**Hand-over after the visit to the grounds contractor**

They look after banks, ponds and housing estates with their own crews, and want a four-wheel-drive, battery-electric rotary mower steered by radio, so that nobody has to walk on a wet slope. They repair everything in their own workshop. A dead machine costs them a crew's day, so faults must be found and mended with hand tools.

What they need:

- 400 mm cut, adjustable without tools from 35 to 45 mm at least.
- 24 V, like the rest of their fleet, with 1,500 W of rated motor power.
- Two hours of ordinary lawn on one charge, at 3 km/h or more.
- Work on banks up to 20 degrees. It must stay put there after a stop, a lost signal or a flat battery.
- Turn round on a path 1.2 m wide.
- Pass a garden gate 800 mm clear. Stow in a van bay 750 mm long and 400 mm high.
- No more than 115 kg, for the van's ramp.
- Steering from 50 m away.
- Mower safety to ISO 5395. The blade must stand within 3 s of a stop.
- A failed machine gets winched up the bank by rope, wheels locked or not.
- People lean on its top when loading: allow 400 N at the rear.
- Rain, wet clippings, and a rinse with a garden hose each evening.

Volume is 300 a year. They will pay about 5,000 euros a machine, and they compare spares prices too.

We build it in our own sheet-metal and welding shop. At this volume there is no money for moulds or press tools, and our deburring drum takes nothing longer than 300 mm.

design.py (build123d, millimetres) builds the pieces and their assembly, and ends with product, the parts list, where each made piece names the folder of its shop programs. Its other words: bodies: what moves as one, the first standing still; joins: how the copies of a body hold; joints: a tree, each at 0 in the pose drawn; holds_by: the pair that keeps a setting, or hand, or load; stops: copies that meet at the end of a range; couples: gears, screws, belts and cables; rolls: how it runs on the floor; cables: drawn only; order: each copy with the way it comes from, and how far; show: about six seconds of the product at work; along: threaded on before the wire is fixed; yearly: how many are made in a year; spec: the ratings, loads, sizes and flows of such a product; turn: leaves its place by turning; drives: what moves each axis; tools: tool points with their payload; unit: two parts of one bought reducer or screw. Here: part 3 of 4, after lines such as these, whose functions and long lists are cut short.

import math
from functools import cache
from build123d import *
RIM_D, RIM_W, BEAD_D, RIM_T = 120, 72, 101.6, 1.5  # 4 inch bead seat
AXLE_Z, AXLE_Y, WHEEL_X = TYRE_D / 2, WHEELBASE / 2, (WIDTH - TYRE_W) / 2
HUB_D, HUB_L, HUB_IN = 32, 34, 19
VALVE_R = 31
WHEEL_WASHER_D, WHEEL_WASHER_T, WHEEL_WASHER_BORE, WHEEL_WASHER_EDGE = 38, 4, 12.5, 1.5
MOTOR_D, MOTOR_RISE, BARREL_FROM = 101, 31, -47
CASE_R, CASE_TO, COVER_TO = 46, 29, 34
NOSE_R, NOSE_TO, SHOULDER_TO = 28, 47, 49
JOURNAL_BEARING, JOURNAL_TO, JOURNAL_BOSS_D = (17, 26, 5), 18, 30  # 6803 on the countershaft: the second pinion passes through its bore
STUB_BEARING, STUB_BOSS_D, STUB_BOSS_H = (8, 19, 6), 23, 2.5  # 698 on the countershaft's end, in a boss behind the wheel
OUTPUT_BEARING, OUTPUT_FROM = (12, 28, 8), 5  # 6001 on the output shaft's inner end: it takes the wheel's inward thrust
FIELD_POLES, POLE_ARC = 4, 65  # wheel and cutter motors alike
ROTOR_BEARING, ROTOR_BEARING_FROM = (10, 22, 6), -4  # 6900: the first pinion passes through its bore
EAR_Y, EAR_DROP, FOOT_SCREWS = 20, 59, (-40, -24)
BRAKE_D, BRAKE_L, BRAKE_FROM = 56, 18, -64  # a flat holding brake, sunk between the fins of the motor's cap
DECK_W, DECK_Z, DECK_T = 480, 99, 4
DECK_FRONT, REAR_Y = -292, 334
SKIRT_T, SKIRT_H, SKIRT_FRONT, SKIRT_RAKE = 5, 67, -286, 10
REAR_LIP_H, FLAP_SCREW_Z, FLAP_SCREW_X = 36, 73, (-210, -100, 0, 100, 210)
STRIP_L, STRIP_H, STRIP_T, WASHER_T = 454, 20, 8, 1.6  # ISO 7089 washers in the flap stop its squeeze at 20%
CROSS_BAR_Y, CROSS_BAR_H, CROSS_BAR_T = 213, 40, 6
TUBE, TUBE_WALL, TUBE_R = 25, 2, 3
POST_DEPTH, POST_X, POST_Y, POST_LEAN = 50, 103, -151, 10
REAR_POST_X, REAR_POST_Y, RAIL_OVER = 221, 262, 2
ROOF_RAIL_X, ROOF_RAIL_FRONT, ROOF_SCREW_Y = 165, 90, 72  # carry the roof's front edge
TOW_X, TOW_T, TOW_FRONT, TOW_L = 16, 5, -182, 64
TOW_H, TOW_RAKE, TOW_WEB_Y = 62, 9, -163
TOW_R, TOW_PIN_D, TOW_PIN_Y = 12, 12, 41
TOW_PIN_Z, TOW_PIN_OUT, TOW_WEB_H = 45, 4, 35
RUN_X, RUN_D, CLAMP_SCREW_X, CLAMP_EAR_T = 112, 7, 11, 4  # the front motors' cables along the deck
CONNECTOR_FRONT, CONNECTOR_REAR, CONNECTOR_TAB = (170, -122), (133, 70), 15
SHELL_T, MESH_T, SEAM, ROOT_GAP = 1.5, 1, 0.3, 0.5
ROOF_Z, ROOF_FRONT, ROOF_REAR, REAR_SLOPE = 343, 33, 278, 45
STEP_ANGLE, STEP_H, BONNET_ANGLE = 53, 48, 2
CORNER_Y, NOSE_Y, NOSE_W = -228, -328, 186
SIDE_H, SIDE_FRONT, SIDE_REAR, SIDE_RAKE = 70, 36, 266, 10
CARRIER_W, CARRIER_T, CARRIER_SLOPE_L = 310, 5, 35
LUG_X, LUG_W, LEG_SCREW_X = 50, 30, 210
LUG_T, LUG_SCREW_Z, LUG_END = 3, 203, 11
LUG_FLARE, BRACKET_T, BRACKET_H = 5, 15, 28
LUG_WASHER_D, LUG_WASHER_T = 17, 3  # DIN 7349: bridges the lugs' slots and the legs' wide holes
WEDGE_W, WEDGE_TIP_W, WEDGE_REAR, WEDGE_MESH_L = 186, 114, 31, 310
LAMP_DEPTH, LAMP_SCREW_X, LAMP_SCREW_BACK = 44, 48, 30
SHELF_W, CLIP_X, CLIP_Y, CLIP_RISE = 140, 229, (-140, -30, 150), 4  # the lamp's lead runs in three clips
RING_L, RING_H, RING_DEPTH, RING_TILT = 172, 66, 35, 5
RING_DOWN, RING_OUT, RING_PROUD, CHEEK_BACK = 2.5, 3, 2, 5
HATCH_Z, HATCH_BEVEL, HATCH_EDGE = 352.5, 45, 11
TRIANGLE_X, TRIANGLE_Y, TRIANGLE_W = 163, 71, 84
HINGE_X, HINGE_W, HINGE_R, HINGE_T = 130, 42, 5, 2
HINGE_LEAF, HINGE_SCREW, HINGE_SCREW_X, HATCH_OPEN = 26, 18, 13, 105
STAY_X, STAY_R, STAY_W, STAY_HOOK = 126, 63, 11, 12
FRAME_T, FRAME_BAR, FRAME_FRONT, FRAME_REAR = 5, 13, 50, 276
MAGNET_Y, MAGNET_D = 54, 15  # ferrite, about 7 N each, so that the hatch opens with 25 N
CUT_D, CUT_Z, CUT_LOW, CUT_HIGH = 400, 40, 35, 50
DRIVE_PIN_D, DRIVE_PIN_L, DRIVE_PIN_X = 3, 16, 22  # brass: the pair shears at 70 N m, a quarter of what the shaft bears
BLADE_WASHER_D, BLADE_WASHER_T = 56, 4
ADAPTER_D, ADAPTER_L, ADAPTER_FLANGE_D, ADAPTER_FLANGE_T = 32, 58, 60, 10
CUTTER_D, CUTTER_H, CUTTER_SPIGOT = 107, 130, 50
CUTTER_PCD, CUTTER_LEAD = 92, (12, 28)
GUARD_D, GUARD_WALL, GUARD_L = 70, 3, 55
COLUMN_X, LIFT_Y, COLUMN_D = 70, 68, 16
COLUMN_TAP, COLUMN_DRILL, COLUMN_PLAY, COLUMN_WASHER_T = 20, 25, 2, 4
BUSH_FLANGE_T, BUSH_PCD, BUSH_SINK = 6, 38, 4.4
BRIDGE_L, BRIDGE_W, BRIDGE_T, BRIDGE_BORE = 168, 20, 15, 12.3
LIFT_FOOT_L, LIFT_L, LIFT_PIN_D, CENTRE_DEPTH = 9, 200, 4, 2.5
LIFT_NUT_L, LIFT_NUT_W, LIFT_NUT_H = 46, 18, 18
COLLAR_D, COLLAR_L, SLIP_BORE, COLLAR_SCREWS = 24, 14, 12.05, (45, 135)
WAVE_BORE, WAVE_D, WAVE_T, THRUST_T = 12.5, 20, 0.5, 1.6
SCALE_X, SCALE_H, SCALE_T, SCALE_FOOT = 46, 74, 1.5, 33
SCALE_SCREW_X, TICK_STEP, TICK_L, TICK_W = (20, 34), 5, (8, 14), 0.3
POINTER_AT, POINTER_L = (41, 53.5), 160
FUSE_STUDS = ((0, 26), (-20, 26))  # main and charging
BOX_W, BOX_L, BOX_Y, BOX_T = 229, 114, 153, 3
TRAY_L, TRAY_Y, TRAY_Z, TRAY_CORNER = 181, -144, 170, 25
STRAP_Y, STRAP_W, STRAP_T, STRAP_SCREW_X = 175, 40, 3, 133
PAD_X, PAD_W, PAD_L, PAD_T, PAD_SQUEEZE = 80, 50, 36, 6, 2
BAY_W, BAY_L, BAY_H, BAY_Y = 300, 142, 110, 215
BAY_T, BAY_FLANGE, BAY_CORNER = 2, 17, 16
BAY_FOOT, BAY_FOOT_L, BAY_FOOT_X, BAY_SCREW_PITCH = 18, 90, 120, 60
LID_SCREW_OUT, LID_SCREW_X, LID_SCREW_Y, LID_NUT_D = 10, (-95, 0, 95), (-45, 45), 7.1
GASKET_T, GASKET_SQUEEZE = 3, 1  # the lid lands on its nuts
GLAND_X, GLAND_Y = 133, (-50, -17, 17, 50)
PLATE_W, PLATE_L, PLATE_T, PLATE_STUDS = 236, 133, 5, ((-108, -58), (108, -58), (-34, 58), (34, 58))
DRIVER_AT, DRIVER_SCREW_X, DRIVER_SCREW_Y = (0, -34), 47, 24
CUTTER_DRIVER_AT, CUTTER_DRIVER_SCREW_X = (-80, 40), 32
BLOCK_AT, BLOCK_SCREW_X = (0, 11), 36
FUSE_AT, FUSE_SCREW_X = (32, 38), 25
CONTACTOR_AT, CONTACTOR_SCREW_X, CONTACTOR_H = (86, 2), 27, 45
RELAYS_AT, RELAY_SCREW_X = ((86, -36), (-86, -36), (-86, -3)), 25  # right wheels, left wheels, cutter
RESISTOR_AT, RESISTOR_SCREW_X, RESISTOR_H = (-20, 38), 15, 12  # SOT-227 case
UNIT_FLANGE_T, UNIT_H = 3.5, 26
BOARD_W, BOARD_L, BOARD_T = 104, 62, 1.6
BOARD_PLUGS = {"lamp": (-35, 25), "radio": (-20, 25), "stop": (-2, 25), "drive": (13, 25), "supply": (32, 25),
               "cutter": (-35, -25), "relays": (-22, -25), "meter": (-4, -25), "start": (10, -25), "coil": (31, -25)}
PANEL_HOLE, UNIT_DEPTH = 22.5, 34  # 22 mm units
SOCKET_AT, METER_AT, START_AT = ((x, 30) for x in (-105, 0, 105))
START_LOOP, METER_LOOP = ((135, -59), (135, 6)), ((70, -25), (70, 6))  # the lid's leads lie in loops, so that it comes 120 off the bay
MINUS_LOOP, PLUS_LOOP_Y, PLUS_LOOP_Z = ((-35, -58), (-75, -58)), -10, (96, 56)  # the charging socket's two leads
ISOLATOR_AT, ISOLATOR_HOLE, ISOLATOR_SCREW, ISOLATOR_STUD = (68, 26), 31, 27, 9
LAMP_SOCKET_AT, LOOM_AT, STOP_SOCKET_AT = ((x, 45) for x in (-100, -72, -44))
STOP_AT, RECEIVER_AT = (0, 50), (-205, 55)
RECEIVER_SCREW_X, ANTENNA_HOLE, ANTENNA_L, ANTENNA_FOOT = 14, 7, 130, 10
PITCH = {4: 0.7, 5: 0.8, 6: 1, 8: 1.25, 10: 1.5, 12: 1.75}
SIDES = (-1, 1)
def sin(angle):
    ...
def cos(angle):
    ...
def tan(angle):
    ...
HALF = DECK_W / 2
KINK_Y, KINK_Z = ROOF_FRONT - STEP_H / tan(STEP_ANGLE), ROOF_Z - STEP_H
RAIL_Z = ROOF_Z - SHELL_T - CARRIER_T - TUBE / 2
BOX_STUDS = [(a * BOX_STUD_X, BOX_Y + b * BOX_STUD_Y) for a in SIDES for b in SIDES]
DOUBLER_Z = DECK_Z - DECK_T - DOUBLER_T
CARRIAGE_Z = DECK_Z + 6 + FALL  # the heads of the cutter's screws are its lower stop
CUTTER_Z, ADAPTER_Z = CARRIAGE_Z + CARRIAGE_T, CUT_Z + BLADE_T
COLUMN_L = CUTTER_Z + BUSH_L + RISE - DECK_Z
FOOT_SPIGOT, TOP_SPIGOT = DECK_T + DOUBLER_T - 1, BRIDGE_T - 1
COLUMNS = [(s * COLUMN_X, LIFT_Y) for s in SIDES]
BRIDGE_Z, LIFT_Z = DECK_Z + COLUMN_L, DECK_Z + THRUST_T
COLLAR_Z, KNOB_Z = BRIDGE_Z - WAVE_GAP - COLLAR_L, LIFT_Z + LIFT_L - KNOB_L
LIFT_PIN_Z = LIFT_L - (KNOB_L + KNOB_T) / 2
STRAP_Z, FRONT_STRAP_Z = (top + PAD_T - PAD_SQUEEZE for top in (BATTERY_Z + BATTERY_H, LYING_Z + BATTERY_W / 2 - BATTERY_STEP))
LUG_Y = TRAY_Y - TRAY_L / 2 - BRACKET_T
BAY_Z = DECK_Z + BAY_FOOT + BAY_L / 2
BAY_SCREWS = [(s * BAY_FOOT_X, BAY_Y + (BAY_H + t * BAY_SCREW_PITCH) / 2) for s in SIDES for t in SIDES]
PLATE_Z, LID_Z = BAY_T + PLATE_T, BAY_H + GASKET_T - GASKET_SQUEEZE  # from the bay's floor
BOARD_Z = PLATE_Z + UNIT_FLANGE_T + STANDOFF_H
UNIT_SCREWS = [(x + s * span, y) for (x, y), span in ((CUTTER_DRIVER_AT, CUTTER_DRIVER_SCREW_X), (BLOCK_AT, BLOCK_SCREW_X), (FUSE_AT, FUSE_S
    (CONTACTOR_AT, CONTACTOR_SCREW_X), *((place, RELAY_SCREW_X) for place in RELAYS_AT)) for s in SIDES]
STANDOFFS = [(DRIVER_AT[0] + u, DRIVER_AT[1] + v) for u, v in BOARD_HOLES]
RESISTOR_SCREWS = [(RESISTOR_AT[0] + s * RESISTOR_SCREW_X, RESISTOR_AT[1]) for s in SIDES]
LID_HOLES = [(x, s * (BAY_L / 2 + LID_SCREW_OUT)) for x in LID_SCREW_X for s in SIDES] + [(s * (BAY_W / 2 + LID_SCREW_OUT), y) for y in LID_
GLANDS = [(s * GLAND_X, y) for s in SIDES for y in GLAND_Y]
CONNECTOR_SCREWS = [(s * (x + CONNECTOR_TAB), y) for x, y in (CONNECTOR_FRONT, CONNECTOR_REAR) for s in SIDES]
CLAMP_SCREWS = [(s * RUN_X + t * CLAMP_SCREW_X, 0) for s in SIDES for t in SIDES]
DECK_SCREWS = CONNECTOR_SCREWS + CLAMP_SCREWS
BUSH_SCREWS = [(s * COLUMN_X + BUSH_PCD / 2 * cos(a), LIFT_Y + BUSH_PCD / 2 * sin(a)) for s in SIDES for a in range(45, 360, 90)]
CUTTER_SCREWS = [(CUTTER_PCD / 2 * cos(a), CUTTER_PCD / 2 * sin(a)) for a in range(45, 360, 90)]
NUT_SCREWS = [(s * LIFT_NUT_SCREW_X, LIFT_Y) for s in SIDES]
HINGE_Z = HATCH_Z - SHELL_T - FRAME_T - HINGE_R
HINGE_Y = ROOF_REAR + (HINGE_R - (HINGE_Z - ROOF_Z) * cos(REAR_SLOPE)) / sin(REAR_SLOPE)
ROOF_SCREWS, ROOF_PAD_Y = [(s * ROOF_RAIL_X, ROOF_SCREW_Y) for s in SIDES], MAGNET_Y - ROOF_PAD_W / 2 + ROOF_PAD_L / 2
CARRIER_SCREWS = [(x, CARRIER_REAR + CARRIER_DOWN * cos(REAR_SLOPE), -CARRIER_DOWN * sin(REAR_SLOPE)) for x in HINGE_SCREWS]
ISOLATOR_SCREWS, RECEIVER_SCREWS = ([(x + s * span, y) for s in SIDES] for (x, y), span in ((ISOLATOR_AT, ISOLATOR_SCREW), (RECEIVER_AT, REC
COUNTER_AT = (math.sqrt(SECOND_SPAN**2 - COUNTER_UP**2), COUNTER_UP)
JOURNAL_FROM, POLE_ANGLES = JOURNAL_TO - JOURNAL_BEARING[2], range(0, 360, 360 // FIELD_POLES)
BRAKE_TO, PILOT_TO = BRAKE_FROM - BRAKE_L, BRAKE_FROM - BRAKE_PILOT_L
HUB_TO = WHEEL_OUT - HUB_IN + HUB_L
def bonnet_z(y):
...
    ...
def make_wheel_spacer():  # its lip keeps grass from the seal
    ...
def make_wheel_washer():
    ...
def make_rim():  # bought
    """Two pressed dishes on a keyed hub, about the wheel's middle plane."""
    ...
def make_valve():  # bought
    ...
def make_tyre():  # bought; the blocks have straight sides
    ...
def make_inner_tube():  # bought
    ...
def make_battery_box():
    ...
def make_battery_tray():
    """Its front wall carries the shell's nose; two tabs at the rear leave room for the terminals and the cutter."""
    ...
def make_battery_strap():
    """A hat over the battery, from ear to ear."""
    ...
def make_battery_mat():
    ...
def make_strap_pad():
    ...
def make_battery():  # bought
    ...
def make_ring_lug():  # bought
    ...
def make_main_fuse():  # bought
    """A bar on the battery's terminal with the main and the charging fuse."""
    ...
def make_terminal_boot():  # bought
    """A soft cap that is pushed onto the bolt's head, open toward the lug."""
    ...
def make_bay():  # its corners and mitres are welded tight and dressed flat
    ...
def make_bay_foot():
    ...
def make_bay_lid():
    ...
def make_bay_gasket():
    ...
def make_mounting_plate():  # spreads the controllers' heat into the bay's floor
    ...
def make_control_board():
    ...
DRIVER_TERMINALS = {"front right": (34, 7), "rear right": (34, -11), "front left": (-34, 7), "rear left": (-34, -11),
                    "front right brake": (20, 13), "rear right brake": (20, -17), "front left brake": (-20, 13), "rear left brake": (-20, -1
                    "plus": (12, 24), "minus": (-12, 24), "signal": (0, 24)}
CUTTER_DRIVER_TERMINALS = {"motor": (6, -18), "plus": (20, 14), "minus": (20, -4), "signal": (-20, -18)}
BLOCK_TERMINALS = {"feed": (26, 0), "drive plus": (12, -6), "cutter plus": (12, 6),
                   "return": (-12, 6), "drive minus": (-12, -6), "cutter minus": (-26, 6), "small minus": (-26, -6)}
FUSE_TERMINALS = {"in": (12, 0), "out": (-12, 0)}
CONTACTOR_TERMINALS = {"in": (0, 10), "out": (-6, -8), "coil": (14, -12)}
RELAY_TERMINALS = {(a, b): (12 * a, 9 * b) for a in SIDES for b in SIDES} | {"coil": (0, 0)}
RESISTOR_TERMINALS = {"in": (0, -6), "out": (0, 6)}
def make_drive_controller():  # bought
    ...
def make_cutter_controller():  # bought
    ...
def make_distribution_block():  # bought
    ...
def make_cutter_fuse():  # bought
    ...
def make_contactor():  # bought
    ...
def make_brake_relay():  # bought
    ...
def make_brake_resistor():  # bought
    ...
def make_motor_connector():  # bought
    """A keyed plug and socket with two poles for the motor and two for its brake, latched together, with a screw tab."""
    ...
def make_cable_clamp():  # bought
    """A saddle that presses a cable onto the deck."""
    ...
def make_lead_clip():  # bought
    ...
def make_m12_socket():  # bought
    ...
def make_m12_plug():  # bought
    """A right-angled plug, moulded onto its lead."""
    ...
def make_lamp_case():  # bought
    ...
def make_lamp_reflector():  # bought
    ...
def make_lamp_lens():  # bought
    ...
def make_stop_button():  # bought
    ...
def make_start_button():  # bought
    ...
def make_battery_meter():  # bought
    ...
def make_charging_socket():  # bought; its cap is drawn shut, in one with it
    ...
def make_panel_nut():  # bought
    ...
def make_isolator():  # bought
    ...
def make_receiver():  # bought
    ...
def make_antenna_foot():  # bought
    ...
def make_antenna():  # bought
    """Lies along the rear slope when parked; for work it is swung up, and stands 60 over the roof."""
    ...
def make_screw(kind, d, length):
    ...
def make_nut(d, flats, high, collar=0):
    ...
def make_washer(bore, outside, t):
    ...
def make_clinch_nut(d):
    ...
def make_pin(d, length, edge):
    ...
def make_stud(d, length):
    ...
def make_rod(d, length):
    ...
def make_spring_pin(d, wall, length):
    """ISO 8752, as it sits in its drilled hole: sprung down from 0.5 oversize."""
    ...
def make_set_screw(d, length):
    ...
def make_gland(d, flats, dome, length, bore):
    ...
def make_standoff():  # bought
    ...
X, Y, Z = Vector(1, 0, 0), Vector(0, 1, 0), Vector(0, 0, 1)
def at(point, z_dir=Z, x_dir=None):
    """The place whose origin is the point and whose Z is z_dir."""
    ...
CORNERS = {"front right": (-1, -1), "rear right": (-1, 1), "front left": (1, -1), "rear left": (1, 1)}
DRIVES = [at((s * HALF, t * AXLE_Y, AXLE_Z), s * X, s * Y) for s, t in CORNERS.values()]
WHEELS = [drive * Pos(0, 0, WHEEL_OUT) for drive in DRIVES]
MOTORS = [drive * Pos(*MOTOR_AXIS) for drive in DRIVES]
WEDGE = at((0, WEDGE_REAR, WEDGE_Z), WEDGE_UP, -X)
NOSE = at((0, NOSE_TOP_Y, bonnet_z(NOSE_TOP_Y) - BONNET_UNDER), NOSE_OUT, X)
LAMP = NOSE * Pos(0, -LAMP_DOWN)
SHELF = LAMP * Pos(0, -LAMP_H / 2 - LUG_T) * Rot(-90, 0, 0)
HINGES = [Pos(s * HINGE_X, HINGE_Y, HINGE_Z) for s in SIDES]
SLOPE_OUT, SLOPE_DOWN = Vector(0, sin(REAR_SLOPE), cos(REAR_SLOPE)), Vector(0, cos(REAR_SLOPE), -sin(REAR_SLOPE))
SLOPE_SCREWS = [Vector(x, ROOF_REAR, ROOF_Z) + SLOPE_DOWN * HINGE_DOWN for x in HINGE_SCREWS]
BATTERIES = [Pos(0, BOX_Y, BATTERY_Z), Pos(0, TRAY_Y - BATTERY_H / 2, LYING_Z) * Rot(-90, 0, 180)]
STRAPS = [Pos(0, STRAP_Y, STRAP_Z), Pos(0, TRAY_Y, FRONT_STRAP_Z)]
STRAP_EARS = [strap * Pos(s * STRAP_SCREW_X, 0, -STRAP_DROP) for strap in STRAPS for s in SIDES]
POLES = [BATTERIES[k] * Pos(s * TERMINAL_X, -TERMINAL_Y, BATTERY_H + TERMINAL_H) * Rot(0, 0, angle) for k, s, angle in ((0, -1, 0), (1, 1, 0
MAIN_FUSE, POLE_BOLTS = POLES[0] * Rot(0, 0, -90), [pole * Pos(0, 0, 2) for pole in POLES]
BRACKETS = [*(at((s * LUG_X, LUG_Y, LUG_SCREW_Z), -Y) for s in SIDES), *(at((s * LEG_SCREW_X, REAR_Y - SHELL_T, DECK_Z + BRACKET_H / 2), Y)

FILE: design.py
LUG_SEATS = [face * Pos(0, 0, t) for face, t in zip(BRACKETS, (LUG_T, LUG_T, SHELL_T, SHELL_T))]
BONNET_IN = Vector(0, sin(BONNET_ANGLE), -cos(BONNET_ANGLE))
CLIPS = [*(at((CLIP_X, y, bonnet_z(y) - BONNET_UNDER), BONNET_IN, X.cross(BONNET_IN)) for y in CLIP_Y[:2]), at((HALF - SHELL_T, CLIP_Y[2], KINK_Z - CLIP_RISE), -X)]
BAY = at((0, BAY_Y, BAY_Z), Y, -X)
BAY_GLANDS = [BAY * Pos(*xy) * Rot(180, 0, 0) for xy in GLANDS]
CONNECTORS = [Pos(s * x, y, DECK_Z) * Rot(0, 0, 90 - 90 * s) for s, t in CORNERS.values() for x, y in [CONNECTOR_FRONT if t < 0 else CONNECTOR_REAR]]
COLLAR_WAYS = [Vector(cos(a), sin(a), 0) for a in COLLAR_SCREWS]


def flank(s):
    """The wedge's side vent: upright under the wedge's edge."""
    way = Vector(s * (WEDGE_TIP_W - WEDGE_W) / 2, NOSE_Y - WEDGE_REAR, 0).normalized()
    return at((s * WEDGE_W / 2, WEDGE_REAR, WEDGE_Z), way.cross(Z), way) * Pos(0, 0, (s - 1) / 2 * MESH_T)


def intake(s):
    """The middle of an intake in the cheek's face, Z outward."""
    ends = [Vector(s * x, y, bonnet_z(y) - BONNET_UNDER) for x, y in ((NOSE_W / 2, NOSE_Y), (HALF, CORNER_Y))]
    way = (ends[1] - ends[0]).normalized()
    level = (way * s).cross(Z).normalized()
    out = level * cos(RING_TILT) - level.cross(way * s) * sin(RING_TILT)
    return at((ends[0] + ends[1]) / 2, out, way * s) * Pos(s * RING_OUT, -RING_H / 2 - RING_DOWN, -CHEEK_BACK)


def turned_over(s, t):
    """A flat piece for the -x side is the one for +x, turned over."""
    return Location() if s > 0 else Pos(0, 0, t) * Rot(0, 180, 0)


def on_plate(xy, out=0):
    return BAY * Pos(*xy, PLATE_Z + out)


def on_lid(xy, out=0):
    return BAY * Pos(*xy, LID_Z + BAY_T + out)


def on_bay(xz, out=0):
    """A place on the bay's top wall."""
    return BAY * Pos(xz[0], BAY_L / 2 + out, xz[1]) * Rot(-90, 0, 0)


def on_slope(xy, out=0):
    return at(Vector(-xy[0], ROOF_REAR, ROOF_Z) + SLOPE_DOWN * xy[1] + SLOPE_OUT * out, SLOPE_OUT)


LAMP_PLUG, LOOM_PLUG, STOP_PLUG = on_bay(LAMP_SOCKET_AT, 4) * Rot(0, 0, 180), on_bay(LOOM_AT, 4), on_bay(STOP_SOCKET_AT, 4)


def copies(piece, places):
    return [place * piece for place in places]


if __name__ == "__main__":
    assembly = Compound(children=[
        Pos(0, 0, DECK_Z) * make_deck(),  # Deck-1
        Pos(0, 0, DOUBLER_Z) * make_doubler(),  # Doubler-1
        *copies(make_skirt(), [at((x, 0, DECK_Z), X) for x in (-HALF, HALF - SKIRT_T)]),  # Skirt
        *copies(make_cross_bar(), [at((0, s * CROSS_BAR_Y + CROSS_BAR_T / 2, DECK_Z - DECK_T), -Y) for s in SIDES]),  # Cross bar
        *copies(make_front_post(), [Pos(s * POST_X, POST_Y, DECK_Z) * Rot(POST_LEAN, 0, 0) for s in SIDES]),  # Front post
        *copies(make_rear_post(), [Pos(s * REAR_POST_X, REAR_POST_Y, DECK_Z) for s in SIDES]),  # Rear post
        Pos(0, REAR_POST_Y, RAIL_Z) * make_rear_rail(),  # Rear rail-1
        *copies(make_roof_rail(), [Pos(s * ROOF_RAIL_X, REAR_POST_Y - TUBE / 2, RAIL_Z) for s in SIDES]),  # Roof rail
        *copies(make_roof_pad(), [Pos(s * ROOF_RAIL_X, ROOF_PAD_Y, RAIL_Z + TUBE / 2) for s in SIDES]),  # Roof pad
        Pos(0, 0, ROOF_Z - SHELL_T) * make_roof_carrier(),  # Roof carrier-1
        *copies(make_tow_lug(), [at((x, TOW_FRONT, DECK_Z), X) for x in (-TOW_X - TOW_T, TOW_X)]),  # Tow lug
        at((0, TOW_WEB_Y + TOW_T, DECK_Z), -Y) * make_tow_web(),  # Tow web-1
        at((0, TOW_FRONT + TOW_PIN_Y, DECK_Z + TOW_PIN_Z), X) * make_tow_pin(),  # Tow pin-1
        Pos(0, BOX_Y, DECK_Z) * make_battery_box(),  # Battery box-1
        *copies(make_stud(6, 16), [at((*xy, DECK_Z + BOX_T), -Z) for xy in BOX_STUDS]),  # Box stud
        *copies(make_nut(6, 10, 5.2, 1.8), [at((*xy, DECK_Z - DECK_T), -Z) for xy in BOX_STUDS]),  # Box nut
        Pos(0, TRAY_Y, TRAY_Z) * make_battery_tray(),  # Battery tray-1
        *copies(make_shell_bracket(), [face * Pos(0, 0, -BRACKET_T) for face in BRACKETS]),  # Shell bracket
        *copies(make_clinch_nut(6), [ear * Pos(0, 0, -BOX_T) * Rot(180, 0, 0) for ear in STRAP_EARS]),  # Strap nut

        Pos(0, 0, ROOF_Z) * make_shell(),  # Shell-1
        *copies(make_edge_strip(), [at((x, 0, ROOF_Z - SIDE_H), X) for x in (-HALF, HALF - MESH_T)]),  # Edge strip
        WEDGE * make_wedge(),  # Wedge-1
        WEDGE * Pos(0, 0, -MESH_T) * make_bonnet_vent(),  # Bonnet vent-1
        *copies(make_wedge_vent(), [flank(s) for s in SIDES]),  # Wedge vent
        NOSE * make_nose_plate(),  # Nose plate-1
        SHELF * make_lamp_shelf(),  # Lamp shelf-1
        *copies(make_cheek(), [intake(s) * turned_over(s, SHELL_T) for s in SIDES]),  # Cheek
        *copies(make_intake_ring(), [intake(s) * Pos(0, 0, SHELL_T + RING_PROUD - RING_DEPTH / 2) for s in SIDES]),  # Intake ring
        *copies(make_intake_screen(), [intake(s) * Pos(0, 0, SHELL_T + RING_PROUD - RING_DEPTH - MESH_T) for s in SIDES]),  # Intake screen
        *copies(make_shell_lug(), [at((s * LUG_X, LUG_Y, LUG_SCREW_Z), -Y) for s in SIDES]),  # Shell lug
        *copies(make_lead_clip(), CLIPS),  # Lead clip
        LAMP * make_lamp_case(),  # Lamp case-1
        LAMP * make_lamp_reflector(),  # Lamp reflector-1
        LAMP * make_lamp_lens(),  # Lamp lens-1
        *copies(make_screw("socket", 5, 12), [SHELF * Pos(s * LAMP_SCREW_X, LAMP_SCREW_BACK) * Rot(180, 0, 0) for s in SIDES]),  # Lamp screw
        *copies(make_screw("button", 5, 8), [Pos(*xy, ROOF_Z) for xy in ROOF_SCREWS]),  # Roof screw
        *copies(make_washer(6.4, LUG_WASHER_D, LUG_WASHER_T), LUG_SEATS),  # Lug washer
        *copies(make_screw("button", 6, 16), [seat * Pos(0, 0, LUG_WASHER_T) for seat in LUG_SEATS]),  # Lug screw
        *copies(make_pin(MAGNET_D, HATCH_Z - SHELL_T - ROOF_Z, 0.2), [Pos(s * ROOF_RAIL_X, MAGNET_Y, ROOF_Z) for s in SIDES]),  # Catch magnet

        Pos(0, 0, HATCH_Z) * make_hatch(),  # Hatch-1
        Pos(0, 0, HATCH_Z - SHELL_T - FRAME_T) * make_hatch_frame(),  # Hatch frame-1
        *copies(make_hatch_mesh(), [Pos(s * TRIANGLE_X, TRIANGLE_Y, HATCH_Z - SHELL_T - MESH_T) * turned_over(s, MESH_T) for s in SIDES]),  # Hatch mesh
        *copies(make_hatch_stay(), [at((x, HINGE_Y, HINGE_Z), X) * Rot(0, 0, HATCH_OPEN) for x in (-STAY_X - FRAME_T, STAY_X)]),  # Hatch stay
        *copies(make_hinge_base(), HINGES),  # Hinge base
        *copies(make_hinge_leaf(), HINGES),  # Hinge leaf
        *copies(make_screw("button", 4, 8), [at(p + SLOPE_OUT * HINGE_T, SLOPE_OUT) for p in SLOPE_SCREWS]),  # Hinge screw
        *copies(make_screw("socket", 5, 50), [hinge * at((s * HINGE_W / 2, 0, 0), s * X) for hinge, s in zip(HINGES, SIDES)]),  # Hinge bolt
        *copies(make_nut(5, 8, 4.7, 1.5), [hinge * at((-s * HINGE_W / 2, 0, 0), -s * X, SLOPE_DOWN) for hinge, s in zip(HINGES, SIDES)]),  # Hinge nut

        *copies(make_gear_housing(), DRIVES),  # Gear housing
        *copies(make_gear_cover(), DRIVES),  # Gear cover
        *copies(make_motor_barrel(), DRIVES),  # Motor barrel
        *copies(make_motor_cap(), MOTORS),  # Motor cap
        *copies(make_wheel_brake(), MOTORS),  # Wheel brake
        *copies(make_brake_disc(), MOTORS),  # Brake disc
        *copies(make_end_shield(), MOTORS),  # End shield
        *copies(make_magnet_shell(MOTOR_D / 2 - 4, 38.5, 40), [motor * Pos(0, 0, BARREL_FROM + 5) * Rot(0, 0, a) for motor in MOTORS for a in POLE_ANGLES]),  # Motor magnet
        *copies(make_armature(), MOTORS),  # Motor armature
        *copies(make_bearing(*ROTOR_BEARING), [motor * Pos(0, 0, z) for motor in MOTORS for z in (BARREL_FROM - 20, ROTOR_BEARING_FROM)]),  # Armature bearing
        *copies(make_countershaft(), [drive * Pos(*COUNTER_AT) for drive in DRIVES]),  # Countershaft
        *copies(make_bearing(*JOURNAL_BEARING), [drive * Pos(*COUNTER_AT, JOURNAL_FROM) for drive in DRIVES]),  # Inner countershaft bearing
        *copies(make_bearing(*STUB_BEARING), [drive * Pos(*COUNTER_AT, CASE_TO) for drive in DRIVES]),  # Outer countershaft bearing
        *copies(make_output_shaft(), DRIVES),  # Output shaft
        *copies(make_bearing(*OUTPUT_BEARING), [drive * Pos(0, 0, OUTPUT_FROM) for drive in DRIVES]),  # Inner output bearing
        *copies(make_bearing(25, 47, 12), [drive * Pos(0, 0, 30) for drive in DRIVES]),  # Outer output bearing
        *copies(make_shaft_seal(), [drive * Pos(0, 0, NOSE_TO - 5) for drive in DRIVES]),  # Shaft seal
        *copies(make_screw("socket", 8, 16), [at((s * (HALF + x), t * AXLE_Y, DECK_Z - DECK_T), -Z) for s, t in CORNERS.values() for x in FOOT_SCREWS]),  # Foot bolt
        *copies(make_screw("hexagon", 8, 20), [at((s * (HALF - SKIRT_T), t * AXLE_Y + b * EAR_Y, AXLE_Z - EAR_DROP), -s * X) for s, t in CORNERS.values() for b in SIDES]),  # Skirt bolt
        *copies(make_wheel_spacer(), [drive * Pos(0, 0, SHOULDER_TO) for drive in DRIVES]),  # Wheel spacer
        *copies(make_key(25), [drive * Pos(0, 0, HUB_TO - HUB_L / 2) for drive in DRIVES]),  # Wheel key
        *copies(make_rim(), WHEELS),  # Rim
        *copies(make_tyre(), WHEELS),  # Tyre
        *copies(make_inner_tube(), WHEELS),  # Inner tube
        *copies(make_valve(), [wheel * Pos(0, VALVE_R, RIM_T) for wheel in WHEELS]),  # Valve
        *copies(make_wheel_washer(), [drive * Pos(0, 0, HUB_TO) for drive in DRIVES]),  # Wheel washer
        *copies(make_nut(12, 18, 10.8, 3.6), [drive * Pos(0, 0, HUB_TO + WHEEL_WASHER_T) for drive in DRIVES]),  # Wheel nut

        *copies(make_column(), [Pos(*xy, DECK_Z) for xy in COLUMNS]),  # Column
        *copies(make_washer(8.4, 21, COLUMN_WASHER_T), [Pos(*xy, z) for z in (DOUBLER_Z - COLUMN_WASHER_T, BRIDGE_Z + BRIDGE_T) for xy in COLUMNS]),  # Column washer
        *copies(make_screw("socket", 8, 20), [at((*xy, DOUBLER_Z - COLUMN_WASHER_T), -Z) for xy in COLUMNS]),  # Column screw
        Pos(0, LIFT_Y, BRIDGE_Z) * make_bridge(),  # Bridge-1
        *copies(make_screw("socket", 8, 20), [Pos(*xy, BRIDGE_Z + BRIDGE_T + COLUMN_WASHER_T) for xy in COLUMNS]),  # Bridge screw
        at((SCALE_X, LIFT_Y, BRIDGE_Z + BRIDGE_T), -X) * make_height_scale(),  # Height scale-1
        *copies(make_screw("button", 4, 8), [Pos(x, LIFT_Y, BRIDGE_Z + BRIDGE_T + SCALE_T) for x in SCALE_SCREW_X]),  # Scale screw
        Pos(*POINTER_AT, CARRIAGE_Z + POINTER_L) * make_rod(6, POINTER_L),  # Pointer-1
        Pos(*POINTER_AT, CUTTER_Z) * make_nut(6, 10, 5.2),  # Pointer nut-1
        Pos(0, 0, CARRIAGE_Z) * make_carriage(),  # Carriage-1
        Pos(0, 0, CARRIAGE_Z - GUARD_L) * make_guard_tube(),  # Guard tube-1
        *copies(make_ball_bushing(), [Pos(*xy, CUTTER_Z) for xy in COLUMNS]),  # Ball bushing
        *copies(make_screw("socket", 4, 14), [Pos(*xy, CUTTER_Z + BUSH_FLANGE_T) for xy in BUSH_SCREWS]),  # Bushing screw
        Pos(0, LIFT_Y, CUTTER_Z) * make_lift_nut(),  # Lift nut-1
        *copies(make_screw("socket", 5, 25), [Pos(*xy, CUTTER_Z + LIFT_NUT_H) for xy in NUT_SCREWS]),  # Lift nut screw
        Pos(0, LIFT_Y, DECK_Z) * make_washer(8.4, 16, THRUST_T),  # Thrust washer-1
        Pos(0, LIFT_Y, LIFT_Z) * make_lift_screw(),  # Lift screw-1
        Pos(0, LIFT_Y, COLLAR_Z) * make_lift_collar(),  # Lift collar-1
        Pos(0, LIFT_Y, COLLAR_Z + COLLAR_L) * make_friction_washer(),  # Friction washer-1
        Pos(0, LIFT_Y, KNOB_Z) * make_lift_knob(),  # Lift knob-1
        *copies(make_set_screw(6, 6), [at(Vector(0, LIFT_Y, COLLAR_Z + COLLAR_L / 2) + way * COLLAR_D / 2, way, Z) for way in COLLAR_WAYS]),  # Collar screw
        at((-COLLAR_D / 2, LIFT_Y, LIFT_Z + LIFT_PIN_Z), X) * make_spring_pin(LIFT_PIN_D, 0.8, COLLAR_D),  # Cross pin-1
        Pos(0, 0, CUTTER_Z) * make_cutter_flange(),  # Cutter flange-1
        Pos(0, 0, CUTTER_Z) * make_cutter_barrel(),  # Cutter barrel-1
        Pos(0, 0, CUTTER_Z) * make_cutter_cap(),  # Cutter cap-1
        *copies(make_cutter_magnet(), [Pos(0, 0, CUTTER_Z + 23) * Rot(0, 0, a) for a in POLE_ANGLES[::2]]),  # Cutter north magnet
        *copies(make_cutter_magnet(), [Pos(0, 0, CUTTER_Z + 23) * Rot(0, 0, a) for a in POLE_ANGLES[1::2]]),  # Cutter south magnet
        Pos(0, 0, CUTTER_Z) * make_cutter_armature(),  # Cutter armature-1
        Pos(0, 0, CUTTER_Z + 1) * make_bearing(25, 47, 12),  # Lower cutter bearing-1
        Pos(0, 0, CUTTER_Z + CUTTER_H - 11) * make_bearing(12, 28, 8),  # Upper cutter bearing-1
        *copies(make_screw("socket", 6, 16), [at((*xy, CARRIAGE_Z), -Z) for xy in CUTTER_SCREWS]),  # Cutter screw
        Pos(0, 0, ADAPTER_Z + 1 + ADAPTER_L / 2) * make_key(40),  # Cutter key-1
        Pos(0, 0, ADAPTER_Z) * make_blade_adapter(),  # Blade adapter-1
        *copies(make_drive_pin(), [Pos(s * DRIVE_PIN_X, 0, ADAPTER_Z + ADAPTER_FLANGE_T) for s in SIDES]),  # Drive pin
        Pos(0, 0, CUT_Z) * make_blade(),  # Blade-1

        Pos(0, 0, CUT_Z - BLADE_WASHER_T) * make_blade_washer(),  # Blade washer-1
        Pos(0, 0, CUT_Z - BLADE_WASHER_T - 0.5) * make_washer(10.5, 20, 0.5),  # Spring washer-1
        at((0, 0, CUT_Z - BLADE_WASHER_T - 0.5), -Z) * make_screw("hexagon", 10, 30),  # Blade bolt-1

        *copies(make_battery_mat(), [Pos(0, BOX_Y, DECK_Z + BOX_T), Pos(0, TRAY_Y, TRAY_Z + BOX_T)]),  # Battery mat
        *copies(make_battery(), BATTERIES),  # Battery
        *copies(make_battery_strap(), STRAPS),  # Battery strap
        *copies(make_strap_pad(), [strap * Pos(s * PAD_X, 0, -PAD_T) for strap in STRAPS for s in SIDES]),  # Strap pad
        *copies(make_screw("socket", 6, 12), [ear * Pos(0, 0, STRAP_T) for ear in STRAP_EARS]),  # Strap screw
        MAIN_FUSE * make_main_fuse(),  # Main fuse-1
        *copies(make_ring_lug(), POLES[1:]),  # Ring lug
        *copies(make_screw("hexagon", 6, 12), POLE_BOLTS),  # Terminal bolt
        *copies(make_terminal_boot(), POLE_BOLTS),  # Terminal boot

        BAY * make_bay(),  # Bay-1
        *copies(make_bay_foot(), [Pos(s * BAY_FOOT_X, BAY_Y + BAY_H / 2, DECK_Z) for s in SIDES]),  # Bay foot
        *copies(make_screw("socket", 6, 16), [at((*xy, DECK_Z - DECK_T), -Z) for xy in BAY_SCREWS]),  # Bay screw
        *copies(make_stud(5, 15), [BAY * Pos(*xy) for xy in PLATE_STUDS]),  # Plate stud
        *copies(make_washer(4, LID_NUT_D, LID_Z - BAY_H + BAY_T), [BAY * Pos(*xy, BAY_H - BAY_T) for xy in LID_HOLES]),  # Lid nut
        on_plate((0, 0), -PLATE_T) * make_mounting_plate(),  # Mounting plate-1
        *copies(make_nut(5, 8, 4.7, 1.5), [on_plate(xy) * Rot(0, 0, 30) for xy in PLATE_STUDS]),  # Plate nut
        on_plate(DRIVER_AT) * make_drive_controller(),  # Drive controller-1
        on_plate(CUTTER_DRIVER_AT) * make_cutter_controller(),  # Cutter controller-1
        on_plate(BLOCK_AT) * make_distribution_block(),  # Distribution block-1
        on_plate(FUSE_AT) * make_cutter_fuse(),  # Cutter fuse-1
        on_plate(CONTACTOR_AT) * make_contactor(),  # Contactor-1
        *copies(make_brake_relay(), [on_plate(xy) for xy in RELAYS_AT]),  # Brake relay
        on_plate(RESISTOR_AT) * make_brake_resistor(),  # Brake resistor-1
        *copies(make_screw("button", 4, 6), [on_plate(xy, 2) for xy in RESISTOR_SCREWS]),  # Resistor screw
        *copies(make_screw("socket", 4, 8), [on_plate(xy, UNIT_FLANGE_T) for xy in UNIT_SCREWS]),  # Unit screw
        *copies(make_standoff(), [on_plate(xy, UNIT_FLANGE_T) for xy in STANDOFFS]),  # Standoff
        BAY * Pos(*DRIVER_AT, BOARD_Z) * make_control_board(),  # Control board-1
        *copies(make_screw("button", 4, 8), [BAY * Pos(*xy, BOARD_Z + BOARD_T) for xy in STANDOFFS]),  # Board screw
        *copies(make_gland(16, 19, 21.2, 25, 10), BAY_GLANDS),  # Gland
        *copies(make_nut(16, 22, 5), [gland * Pos(0, 0, -BAY_T) * Rot(180, 0, 0) for gland in BAY_GLANDS]),  # Gland nut
        on_bay(ISOLATOR_AT) * Rot(0, 0, 90) * make_isolator(),  # Isolator-1
        *copies(make_clinch_nut(4), [on_bay(xz, -BAY_T) * Rot(180, 0, 0) for xz in ISOLATOR_SCREWS]),  # Isolator nut
        *copies(make_screw("button", 4, 10), [on_bay(xz, 4) for xz in ISOLATOR_SCREWS]),  # Isolator screw
        on_bay(LAMP_SOCKET_AT) * make_m12_socket(),  # Lamp socket-1
        on_bay(LOOM_AT) * make_m12_socket(),  # Loom connector-1
        on_bay(STOP_SOCKET_AT) * make_m12_socket(),  # Stop socket-1
        *copies(make_nut(12, 17, 5), [on_bay(xz, -BAY_T) * Rot(180, 0, 0) for xz in (LAMP_SOCKET_AT, LOOM_AT, STOP_SOCKET_AT)]),  # Socket nut
        LAMP_PLUG * make_m12_plug(),  # Lamp plug-1
        LOOM_PLUG * make_m12_plug(),  # Loom plug-1
        STOP_PLUG * make_m12_plug(),  # Stop plug-1
        BAY * Pos(0, 0, LID_Z - GASKET_T) * make_bay_gasket(),  # Bay gasket-1
        BAY * Pos(0, 0, LID_Z) * make_bay_lid(),  # Bay lid-1
        *copies(make_screw("button", 4, 6), [on_lid(xy) for xy in LID_HOLES]),  # Lid screw
        *copies(make_motor_connector(), CONNECTORS),  # Motor connector
        *copies(make_screw("button", 4, 8), [Pos(*xy, DECK_Z + CLAMP_EAR_T) for xy in CONNECTOR_SCREWS]),  # Connector screw
        *copies(make_cable_clamp(), [Pos(s * RUN_X, 0, DECK_Z) for s in SIDES]),  # Cable clamp
        *copies(make_screw("button", 4, 8), [Pos(*xy, DECK_Z + CLAMP_EAR_T) for xy in CLAMP_SCREWS]),  # Clamp screw

        at((0, REAR_Y - DECK_T, FLAP_SCREW_Z), -Y) * make_rear_flap(),  # Rear flap-1
        *copies(make_washer(6.4, 12, WASHER_T), [at((x, REAR_Y - DECK_T, FLAP_SCREW_Z), -Y) for x in FLAP_SCREW_X]),  # Flap washer
        at((0, REAR_Y - DECK_T - WASHER_T, FLAP_SCREW_Z), -Y) * make_flap_strip(),  # Flap strip-1
        *copies(make_screw("button", 6, 12), [at((x, REAR_Y, FLAP_SCREW_Z), Y) for x in FLAP_SCREW_X]),  # Flap screw

        on_lid(START_AT) * make_start_button(),  # Start button-1
        on_lid(METER_AT) * make_battery_meter(),  # Battery meter-1
        on_lid(SOCKET_AT) * make_charging_socket(),  # Charging socket-1
        on_slope(STOP_AT) * make_stop_button(),  # Stop button-1
        *copies(make_panel_nut(), [*(on_lid(xy, -BAY_T - 5) for xy in (START_AT, METER_AT, SOCKET_AT)), on_slope(STOP_AT, -SHELL_T - 5)]),  # Panel nut
        on_slope(RECEIVER_AT, -SHELL_T) * make_receiver(),  # Receiver-1
        *copies(make_screw("button", 4, 8), [on_slope(xy) for xy in RECEIVER_SCREWS]),  # Receiver screw
        on_slope(RECEIVER_AT) * make_antenna_foot(),  # Antenna foot-1
        on_slope(RECEIVER_AT, ANTENNA_FOOT) * make_antenna(),  # Antenna-1
    ])


GREY, WHITE, BLACK, ALLOY = "#44566a paint", "#f3f4f4 paint", "#17181a paint", "aluminium"
S235, S355, DC01 = "mild steel S235", "structural steel S355", "steel DC01"
GEARMOTOR = "brushed DC motor 24 V 250 W with 40:1 gearbox, 75 rpm, four poles of ferrite Y30, with sealed spring-applied holding brake 1 N m"
CUTTER_MOTOR = "flange motor 24 V 500 W 3000 rpm, four poles of ferrite Y30"
WHEEL = "pneumatic wheel 4.10-4 with keyed hub"
HEADLIGHT = "LED lamp 24 V 12 W IP67"
WHIP = "2.4 GHz whip antenna with friction swivel, SMA"


def thread(d, start, end, male=False, pitch=None):
    return {"male": male, "d": d, "pitch": pitch or PITCH[d], "from": list(start), "to": list(end)}


def tapped(d, centres, z0, z1):
    return [thread(d, (*xy, z0), (*xy, z1)) for xy in centres]


def made(name, material, finish, **more):
    return {name: {"folder": name.lower().replace(" ", "_"), "material": material, "finish": finish, **more}}


def unit(name, sold_as, finish, material, grams, **more):
    return {name: {"bought": sold_as, "finish": finish, "material": material, "grams": grams, **more}}


def n(name, *numbers):
    """The names of a piece's copies."""
    return [f"{name}-{k}" for k in numbers or (1,)]


def every(name, count):
    return n(name, *range(1, count + 1))


def put(names, way, travel):
    return {"put": names, "from": [round(v, 4) for v in way], "travel": travel}


def group(name, first, *steps):
    return {"group": name, "steps": [{"put": first}, *steps]}


def joined(how, first, *others):
    return [[copy, first, how] for names in others for copy in names]


def lead(d, colour, *corners, moving=0):
    """A cable along straight runs with bends of a little over three diameters; the first points ride on the cutter's carriage."""
    p = [Vector(c) for c in corners]
    ways = [(b - a).normalized() for a, b in zip(p, p[1:])]
    cuts = [0, *(3.2 * d * tan(u.get_angle(v) / 2) for u, v in zip(ways, ways[1:])), 0]
    points = []
    for a, b, way, before, after in zip(p, p[1:], ways, cuts, cuts[1:]):
        spare = (b - a).length - before - after
        points += [(a + way * before, way), (b - way * after, way)] if spare > 2 else [(a + way * (before + spare / 2 * bool(before)) if after else b, way)]
    return {"d": d, "finish": f"{colour} rubber",
            "through": [["lift" if k < moving else "frame", [round(v, 1) for v in point], [round(v, 3) for v in way]] for k, (point, way) in enumerate(points)]}


def in_bay(*points):
    return [(BAY * Pos(*point)).position for point in points]


def terminals(place, table, z=PLATE_Z + UNIT_H):
    """A unit's terminals, in the bay's own axes."""
    return {name: Vector(place[0] + x, place[1] + y, z) for name, (x, y) in table.items()}


def above(point, z):
    return Vector(point.X, point.Y, z)


def jumper(d, colour, a, b, z, *via):
    """A lead in the bay that arches from one terminal to another at the height z."""
    return lead(d, colour, *in_bay(a, above(a, z), *((*xy, z) for xy in via), above(b, z), b))


def link(d, colour, a, b, *via):
    """A lead in the bay that lies on its two terminals."""
    return lead(d, colour, *in_bay(*(Vector(point) + Z * d / 2 for point in (a, *via, b))))


def lid_lead(colour, terminal, back, loop):
    """A thin lead from a terminal to the side of a unit in the lid; its slack lies behind the lid, over all other leads."""
    z = back.Z + 8
    return lead(SIGNAL, colour, *in_bay(terminal, above(terminal, z), *((*xy, z) for xy in loop), (back.X, back.Y - 24, z), (back.X, back.Y - 9.5, z)))


def through_gland(s, k, y, z):
    """From y in front of gland k on side s to the height z over the bay's floor."""
    return [(s * GLAND_X, along, BAY_Z + GLAND_Y[k]) for along in (y, BAY_Y + z)]


def off(place, *points):
    return [(place * Pos(*point)).position for point in points]


DRIVER, CUTTER_DRIVER, BLOCK = terminals(DRIVER_AT, DRIVER_TERMINALS), terminals(CUTTER_DRIVER_AT, CUTTER_DRIVER_TERMINALS), terminals(BLOCK_AT, BLOCK_TERMINALS)
FUSE, CONTACTOR = terminals(FUSE_AT, FUSE_TERMINALS), terminals(CONTACTOR_AT, CONTACTOR_TERMINALS, PLATE_Z + CONTACTOR_H)
RESISTOR, BOARD = terminals(RESISTOR_AT, RESISTOR_TERMINALS, PLATE_Z + RESISTOR_H), terminals(DRIVER_AT, BOARD_PLUGS, BOARD_Z + BOARD_T)
RIGHT_RELAY, LEFT_RELAY, CUTTER_RELAY = (terminals(place, RELAY_TERMINALS) for place in RELAYS_AT)
ISOLATOR_OUT, ISOLATOR_IN = (Vector(ISOLATOR_AT[0] + s * ISOLATOR_STUD, BAY_L / 2 - UNIT_DEPTH, ISOLATOR_AT[1]) for s in SIDES)
START, METER, CHARGE = (Vector(*xy, LID_Z + BAY_T - UNIT_DEPTH) for xy in (START_AT, METER_AT, SOCKET_AT))
MAIN, HEAVY, TWIN, FEED = 9, RUN_D, 8, 5  # 16 mm2; 10 mm2, or 2 x 2.5 mm2 with room for a brake's 2 x 0.35 mm2; 2 x 4 mm2; 6 mm2
MULTICORE, CORE, SIGNAL = 4, 3.6, 3  # 2 to 6 thin cores; 2.5 mm2; signal pair or 1.5 mm2
RUN_Z, POST_Z = DECK_Z + RUN_D / 2, PLATE_Z + UNIT_H
LUG_ENDS = [(pole * Pos(24, 0, 4.5)).position for pole in POLES]
MAIN_STUD, CHARGE_STUD = ((MAIN_FUSE * Pos(*xy, 20 + d / 2)).position for xy, d in zip(FUSE_STUDS, (MAIN, FEED)))
CUTTER_PLUG = Vector(CUTTER_LEAD[0] + 16, CUTTER_LEAD[1], CUTTER_Z + CUTTER_H + 7)


def brake_cables(corner, sheath):
    """The brake's pair to the motor's connector, and on in the sheath of the motor's cable, which it leaves in the bay to pass the relay and reach its own output."""
    s, t = CORNERS[corner]
    x, y = CONNECTOR_FRONT if t < 0 else CONNECTOR_REAR
    coil, z, output = HALF + PILOT_TO, DECK_Z + 10, DRIVER[f"{corner} brake"]
    loop = [(coil, -AXLE_Y, z)] if t < 0 else [(coil, AXLE_Y, DECK_Z + 2), (x + 26, y - 37, DECK_Z + 2), (x, y - 37, z)]
    bare = link(SIGNAL, "grey", output - X * s * 75, output)
    return [lead(SIGNAL, "black", (s * coil, t * AXLE_Y, AXLE_Z + MOTOR_RISE - BRAKE_D / 2), *((s * u, v, up) for u, v, up in loop), (s * x, y - 15, z)),
            {**bare, "through": sheath["through"][:-1] + bare["through"]}]


def motor_cables(corner):
    """Both leads from the motor's cap to its connector, the cable on to its brake relay, and the link from there to the drive controller."""
    s, t = CORNERS[corner]
    cap, z, relay = s * (HALF + BARREL_FROM - 13), DECK_Z + 6, LEFT_RELAY if s > 0 else RIGHT_RELAY
    x, y = CONNECTOR_FRONT if t < 0 else CONNECTOR_REAR
    if t < 0:
        loops = [("red", 2, [(x - 21, 6 - AXLE_Y, 1.9), (x - 2, 34 - AXLE_Y, 6)]), ("black", -2, [(x + 2, 22 - AXLE_Y, 3)])]
        way = [(s * x, y + 42, z), (s * RUN_X, -28, RUN_Z), (s * RUN_X, 24, RUN_Z), *through_gland(s, 1, 150, POST_Z + HEAVY / 2)]
    else:
        loops = [("dark red", -2, [(x + 34, y - 47, 1.9), (x - 2, y - 47, 4)]), ("black", 2, [(x + 30, y - 42, 1.9), (x + 2, y - 42, 4)])]
        way = [(s * x, y + 32, z), *through_gland(s, 0, 165, POST_Z + HEAVY / 2)]
    cores = [lead(CORE, colour, (cap - s * k, t * AXLE_Y, AXLE_Z + MOTOR_RISE - 48.5), (cap - s * k, t * AXLE_Y, DECK_Z + 2),
                  *((s * u, v, DECK_Z + up) for u, v, up in loop), (s * loop[-1][0], y - 15, z)) for colour, k, loop in loops]
    cable = lead(HEAVY, "black", (s * x, y + 15, z), *way, *in_bay(relay[-s, -t] + Z * HEAVY / 2))
    return [*cores, cable, link(HEAVY, "black", relay[s, -t], DRIVER[corner]), *brake_cables(corner, cable)]


# Supply: 24 V from two 12 V 40 Ah blocks in series, on 16 mm2 through the 125 A terminal fuse, the 200 A isolator and the 200 A contactor.
#   The motors take 78 A at full rating and 160 A at peak, which the fuse bears for ten minutes; mowing a lawn takes about 18 A.
# Power rail: 24 V behind the contactor, shared out by the distribution block; the board charges it through 47 ohm before the contactor closes.
#   Wheel motors, 13 A rated and 30 A peak: each on a channel of its own of the drive controller, which limits it to 30 A and folds back
#   to 13 A after 10 s; 2 x 2.5 mm2 through a brake relay and a keyed connector. Speed is ramped at 1 m/s2.
#   Wheel brakes, 24 V, 0.3 A each: each on its channel's brake output, which is short-proof and clamps the coil; 2 x 0.35 mm2 in the motor's
#   cable and connector. The outputs lift all four while the mower is driven, and drop them 0.3 s after it stands, without a signal, or under 18 V.
#   Cutter motor, 26 A rated and 40 A peak: the cutter controller, which limits it to 40 A, folds back to 26 A after 10 s and switches off
#   when the blade has stalled for 2 s, so that its 60 A fuse goes only on a short; 2 x 4 mm2 through a brake relay to the plug on the motor.
# Stop: dropped, the brake relays part all five motors from their controllers, short each wheel motor, and lay the cutter on the 0.1 ohm resistor.
#   The mower then stops within 0.2 m and the blade in 2.5 s. The open contactor takes the wheel brakes' supply, so that their springs
#   set them within 0.2 s and hold the mower on a bank of 30 degrees, as they do with the isolator off or the battery flat.
# Control rail: 24 V ahead of the contactor, 1.4 A, fused on the control board, which makes 5 V, 0.05 A, for its processor and the receiver.
#   The stop button has two breaking contacts and a lead of its own: one feeds the contactor's coil, 0.35 A, the other the brake relays' coils, 0.45 A.
#   Either stops the motors without the processor, which reads both, and the contactor's auxiliary contact, and starts only when all three agree
#   and the start button is pressed. It drops the coils when the radio is lost, and the blade when the board's tilt sensor reads over 35 degrees.
#   Lamp, 0.5 A, and receiver: each a lead to its keyed socket on the bay. Start button and battery meter: each a lead from the lid to the board.
# Charging: 28 V, 5 A, from the capped socket to the battery through the 10 A terminal fuse.
# The bay is wired and tested on the bench: what leaves its glands ends in a keyed plug or a battery lug. Transmitter and charger are loose items.
#   No two sockets of the control board take the same plug: 24 V is on JST XH and XA, 5 V on JST PH, each with a pin count of its own.
# A cable of several cores is drawn whole up to its terminals, without ferrules and ties
CABLES = [
    lead(MAIN, "black", LUG_ENDS[3], above(LUG_ENDS[3], LUG_ENDS[2].Z), LUG_ENDS[2]),
    lead(MAIN, "red", MAIN_STUD, (-GLAND_X, MAIN_STUD.Y, MAIN_STUD.Z), *through_gland(-1, 3, MAIN_STUD.Y, 46), *in_bay(ISOLATOR_IN + X * 4)),
    lead(MAIN, "black", LUG_ENDS[1], LUG_ENDS[1] - X * 32, *through_gland(-1, 2, 150, 68), *in_bay(above(BLOCK["return"], 68), BLOCK["return"])),
    lead(MAIN, "red", *in_bay(ISOLATOR_OUT - Y * MAIN / 2, above(ISOLATOR_OUT - Y * MAIN / 2, CONTACTOR["in"].Z + MAIN / 2), CONTACTOR["in"] + Z * MAIN / 2)),
    link(MAIN, "red", CONTACTOR["out"], BLOCK["feed"], CONTACTOR["out"] + Vector(-24, 12, 0)),
    link(HEAVY, "red", BLOCK["drive plus"], DRIVER["plus"]),
    link(HEAVY, "black", BLOCK["drive minus"], DRIVER["minus"]),
    link(FEED, "red", BLOCK["cutter plus"], FUSE["in"]),
    link(FEED, "red", FUSE["out"], CUTTER_DRIVER["plus"], (0, CUTTER_DRIVER["plus"].Y, POST_Z)),
    link(FEED, "black", BLOCK["cutter minus"], CUTTER_DRIVER["minus"]),
    link(TWIN, "black", CUTTER_DRIVER["motor"], CUTTER_RELAY[1, 1]),
    jumper(FEED, "red", CUTTER_RELAY[1, -1], RESISTOR["in"], 52),
    jumper(FEED, "black", CUTTER_RELAY[-1, -1], RESISTOR["out"], 52),
    *(cable for corner in CORNERS for cable in motor_cables(corner)),
    lead(TWIN, "black", CUTTER_PLUG, (GLAND_X, CUTTER_PLUG.Y, CUTTER_PLUG.Z), *through_gland(1, 2, 90, POST_Z + TWIN / 2),
         *in_bay(CUTTER_RELAY[-1, 1] + Z * TWIN / 2), moving=2),
    lead(FEED, "red", CHARGE_STUD, CHARGE_STUD + X * 25, (0, CHARGE_STUD.Y + 5, STRAP_Z), (GLAND_X, CHARGE_STUD.Y + 5, STRAP_Z),
         *through_gland(1, 3, CHARGE_STUD.Y + 5, PLUS_LOOP_Z[0]),
         *in_bay(*((-GLAND_X, PLUS_LOOP_Y, z) for z in PLUS_LOOP_Z), above(CHARGE - X * 4, PLUS_LOOP_Z[1]), CHARGE - X * 4)),
    lid_lead("black", BLOCK["small minus"] - X * 2, CHARGE, MINUS_LOOP),
    jumper(2, "black", BLOCK["small minus"] + X * 2, BOARD["supply"] - X * 2.5, 78),
    jumper(2, "red", CONTACTOR["in"] + Vector(3.8, -3.8, 0), BOARD["supply"] + X * 2.5, 76),
    jumper(2, "red", CONTACTOR["out"] + Vector(3.8, -3.8, 0), BOARD["supply"], 70, (40, -24)),
    jumper(MULTICORE, "grey", BOARD["coil"], CONTACTOR["coil"], 68),
    jumper(SIGNAL, "grey", BOARD["relays"] + X * 2.5, RIGHT_RELAY["coil"], 64, (0, -42)),
    jumper(SIGNAL, "grey", BOARD["relays"] - X * 2.5, LEFT_RELAY["coil"] - Y * 2, 64),
    jumper(SIGNAL, "grey", LEFT_RELAY["coil"] + Y * 2, CUTTER_RELAY["coil"], 45),
    lead(SIGNAL, "grey", *in_bay(DRIVER["signal"] + Z * 1.5, DRIVER["signal"] + Vector(0, 14, 1.5), above(DRIVER["signal"] + Y * 14, 64),
                                 above(BOARD["drive"] - Y * 2, 64), BOARD["drive"] - Y * 2)),
    jumper(SIGNAL, "grey", BOARD["cutter"], CUTTER_DRIVER["signal"], 72),
    lid_lead("grey", BOARD["start"], START, START_LOOP),
    lid_lead("grey", BOARD["meter"], METER, METER_LOOP),
    *(lead(MULTICORE, "grey", *in_bay(BOARD[plug], above(BOARD[plug], 68), (x, 36, 68), (x, BAY_L / 2 - 10, z)))
      for plug, (x, z) in (("lamp", LAMP_SOCKET_AT), ("radio", LOOM_AT), ("stop", STOP_SOCKET_AT))),
    lead(MULTICORE, "black", *off(LAMP, (0, 0, 3 - LAMP_DEPTH), (0, 0, -13 - LAMP_DEPTH)), (100, -258, 268), *off(CLIPS[0], (-25, 0, CLIP_RISE)),
         *off(CLIPS[1], (25, 0, CLIP_RISE)), *off(CLIPS[2], (-25, 0, CLIP_RISE), (58, 0, CLIP_RISE)), *off(LAMP_PLUG, (0, -44, 16), (0, -24, 16))),
    lead(MULTICORE, "black", *off(on_slope(STOP_AT), (9.5, 0, 6 - UNIT_DEPTH)), *off(STOP_PLUG, (0, -42, 16), (0, -24, 16))),
    lead(MULTICORE, "black", *off(on_slope(RECEIVER_AT), (-RECEIVER_SCREW_X - 5, -8, -8), (-110, -8, -8)), *off(LOOM_PLUG, (0, -44, 16), (0, -24, 16))),
]


def gearmotor(k):
    """The standing parts of gearmotor k."""
    return [*(f"{name}-{k}" for name in ("Gear housing", "Gear cover", "Motor barrel", "Motor cap", "End shield", "Inner output bearing", "Outer output bearing", "Shaft seal",
                                          "Inner countershaft bearing", "Outer countershaft bearing", "Wheel brake")),
            *every("Motor magnet", FIELD_POLES * k)[-FIELD_POLES:], *n("Armature bearing", 2 * k - 1, 2 * k)]


def wheel(k):
    return [f"{name}-{k}" for name in ("Rim", "Tyre", "Inner tube", "Valve")]


def fit_drive(k, s):
    out = X * s
    return [
        put([*gearmotor(k), f"Motor armature-{k}", f"Brake disc-{k}", f"Countershaft-{k}", f"Output shaft-{k}"], out, 120),
        put(n("Skirt bolt", 2 * k - 1, 2 * k), -out, 25),
        put(n("Foot bolt", 2 * k - 1, 2 * k), -Z, 25),
        put(n("Wheel spacer", k), out, 80),
        put(n("Wheel key", k), Y * s, 10),
    ]


def fit_wheel(k, s):
    return [put(wheel(k), X * s, 110), put(n("Wheel washer", k), X * s, 30), put(n("Wheel nut", k), X * s, 25)]


NUMBERED = list(enumerate(CORNERS.items(), 1))
CUTTER_STATOR = ["Cutter flange-1", "Cutter barrel-1", "Cutter cap-1", *every("Cutter north magnet", FIELD_POLES // 2),
                 *every("Cutter south magnet", FIELD_POLES // 2), "Lower cutter bearing-1", "Upper cutter bearing-1"]
LAMP_PARTS = ["Lamp case-1", "Lamp reflector-1", "Lamp lens-1"]
BAY_UNITS = ["Drive controller-1", "Cutter controller-1", "Distribution block-1", "Cutter fuse-1", "Contactor-1", "Brake resistor-1", *every("Brake relay", 3)]
LID_UNITS = ["Start button-1", "Battery meter-1", "Charging socket-1"]
M12_SOCKET = [thread(12, (0, 0, 0), (0, 0, -10), True, 1.5), thread(12, (0, 0, 3), (0, 0, 12), True, 1)]
M12_LEADS = {("Lamp socket", "Lamp plug"): "A-coded, 4 poles, 4 A", ("Loom connector", "Loom plug"): "8 poles, 2 A", ("Stop socket", "Stop plug"): "B-coded, 4 poles, 4 A"}
M22 = [thread(22, (0, 0, 0), (0, 0, -14), True, 1)]
# Screws without a locknut go in with thread locker, terminal bolts on spring washers; neither is drawn
STANDARD = {
    "ISO7380 M4x6": ["Resistor screw", "Lid screw"], "ISO7380 M4x10": ["Isolator screw"],
    "ISO7380 M4x8": ["Hinge screw", "Receiver screw", "Board screw", "Scale screw", "Connector screw", "Clamp screw"],
    "ISO7380 M5x8": ["Roof screw"], "ISO7380 M6x12": ["Flap screw"], "ISO7380 M6x16": ["Lug screw"],
    "ISO4762 M4x8": ["Unit screw"], "ISO4762 M4x14": ["Bushing screw"], "ISO4762 M5x12": ["Lamp screw"],
    "ISO4762 M5x25": ["Lift nut screw"], "ISO4762 M5x50": ["Hinge bolt"], "ISO4762 M6x12": ["Strap screw"], "ISO4762 M6x16": ["Cutter screw", "Bay screw"],
    "ISO4762 M8x16": ["Foot bolt"], "ISO4762 M8x20": ["Column screw", "Bridge screw"],
    "ISO4017 M6x12": ["Terminal bolt"], "ISO4017 M8x20": ["Skirt bolt"], "ISO4017 M10x30": ["Blade bolt"],
    "ISO4026 M6x6": ["Collar screw"], "ISO7040 M5": ["Hinge nut", "Plate nut"], "ISO7040 M6": ["Box nut"], "ISO4032 M6": ["Pointer nut"],
    "STUD M5x15": ["Plate stud"], "STUD M6x16": ["Box stud"], "STANDOFF M4x4": ["Lid nut"], f"ROD M6x{POINTER_L}": ["Pointer"],
    "CLINCH M4": ["Isolator nut"], "CLINCH M6": ["Strap nut"],
    "ISO7089 M6": ["Flap washer"], "ISO7089 M8": ["Thrust washer"], "DIN137 M10": ["Spring washer"],
    "GLAND M16": ["Gland"],
}

product = {
    "name": "Four-wheel-drive remote lawn mower",
    "yearly": 300,
    "pieces": {
        **made("Deck", S235, GREY, threads=tapped(4, DECK_SCREWS, 0, -DECK_T)),
        **{name: piece for title in ("Doubler", "Skirt", "Cross bar", "Front post", "Rear post", "Rear rail", "Roof rail", "Tow lug", "Tow web", "Tow pin",
                                     "Battery box", "Battery tray", "Battery strap", "Lamp shelf", "Shell lug", "Hatch frame", "Hatch stay", "Guard tube")
           for name, piece in made(title, S235, GREY).items()},
        **{name: piece for title in ("Bay", "Bay lid", "Wedge", "Wedge vent", "Nose plate", "Cheek", "Intake screen", "Hatch")
           for name, piece in made(title, DC01, GREY).items()},
        **{name: piece for title in ("Shell", "Edge strip", "Bonnet vent", "Intake ring", "Hatch mesh") for name, piece in made(title, DC01, WHITE).items()},
        **made("Roof carrier", S235, GREY, threads=[thread(4, p, Vector(p) - SLOPE_OUT * CARRIER_T) for p in CARRIER_SCREWS]),
        **made("Roof pad", S235, GREY, threads=tapped(5, [(0, ROOF_SCREW_Y - ROOF_PAD_Y)], 0, CARRIER_T)),
        **made("Shell bracket", S235, GREY, threads=tapped(6, [(0, 0)], 0, BRACKET_T)),
        **made("Bay foot", S235, GREY, threads=tapped(6, [(0, s * BAY_SCREW_PITCH / 2) for s in SIDES], 0, BAY_FOOT)),
        **made("Rear flap", "rubber EPDM", "black rubber"),
        **made("Flap strip", S235, "zinc steel", threads=tapped(6, [(x, 0) for x in FLAP_SCREW_X], 0, STRIP_T)),
        **made("Wheel spacer", "free-cutting steel 11SMnPb30", "zinc steel"),
        **made("Wheel washer", "free-cutting steel 11SMnPb30", BLACK),

        **made("Column", "hardened shaft steel", "chrome",
               threads=[thread(8, (0, 0, z), (0, 0, z + way * COLUMN_TAP)) for z, way in ((-FOOT_SPIGOT, 1), (COLUMN_L + TOP_SPIGOT, -1))]),
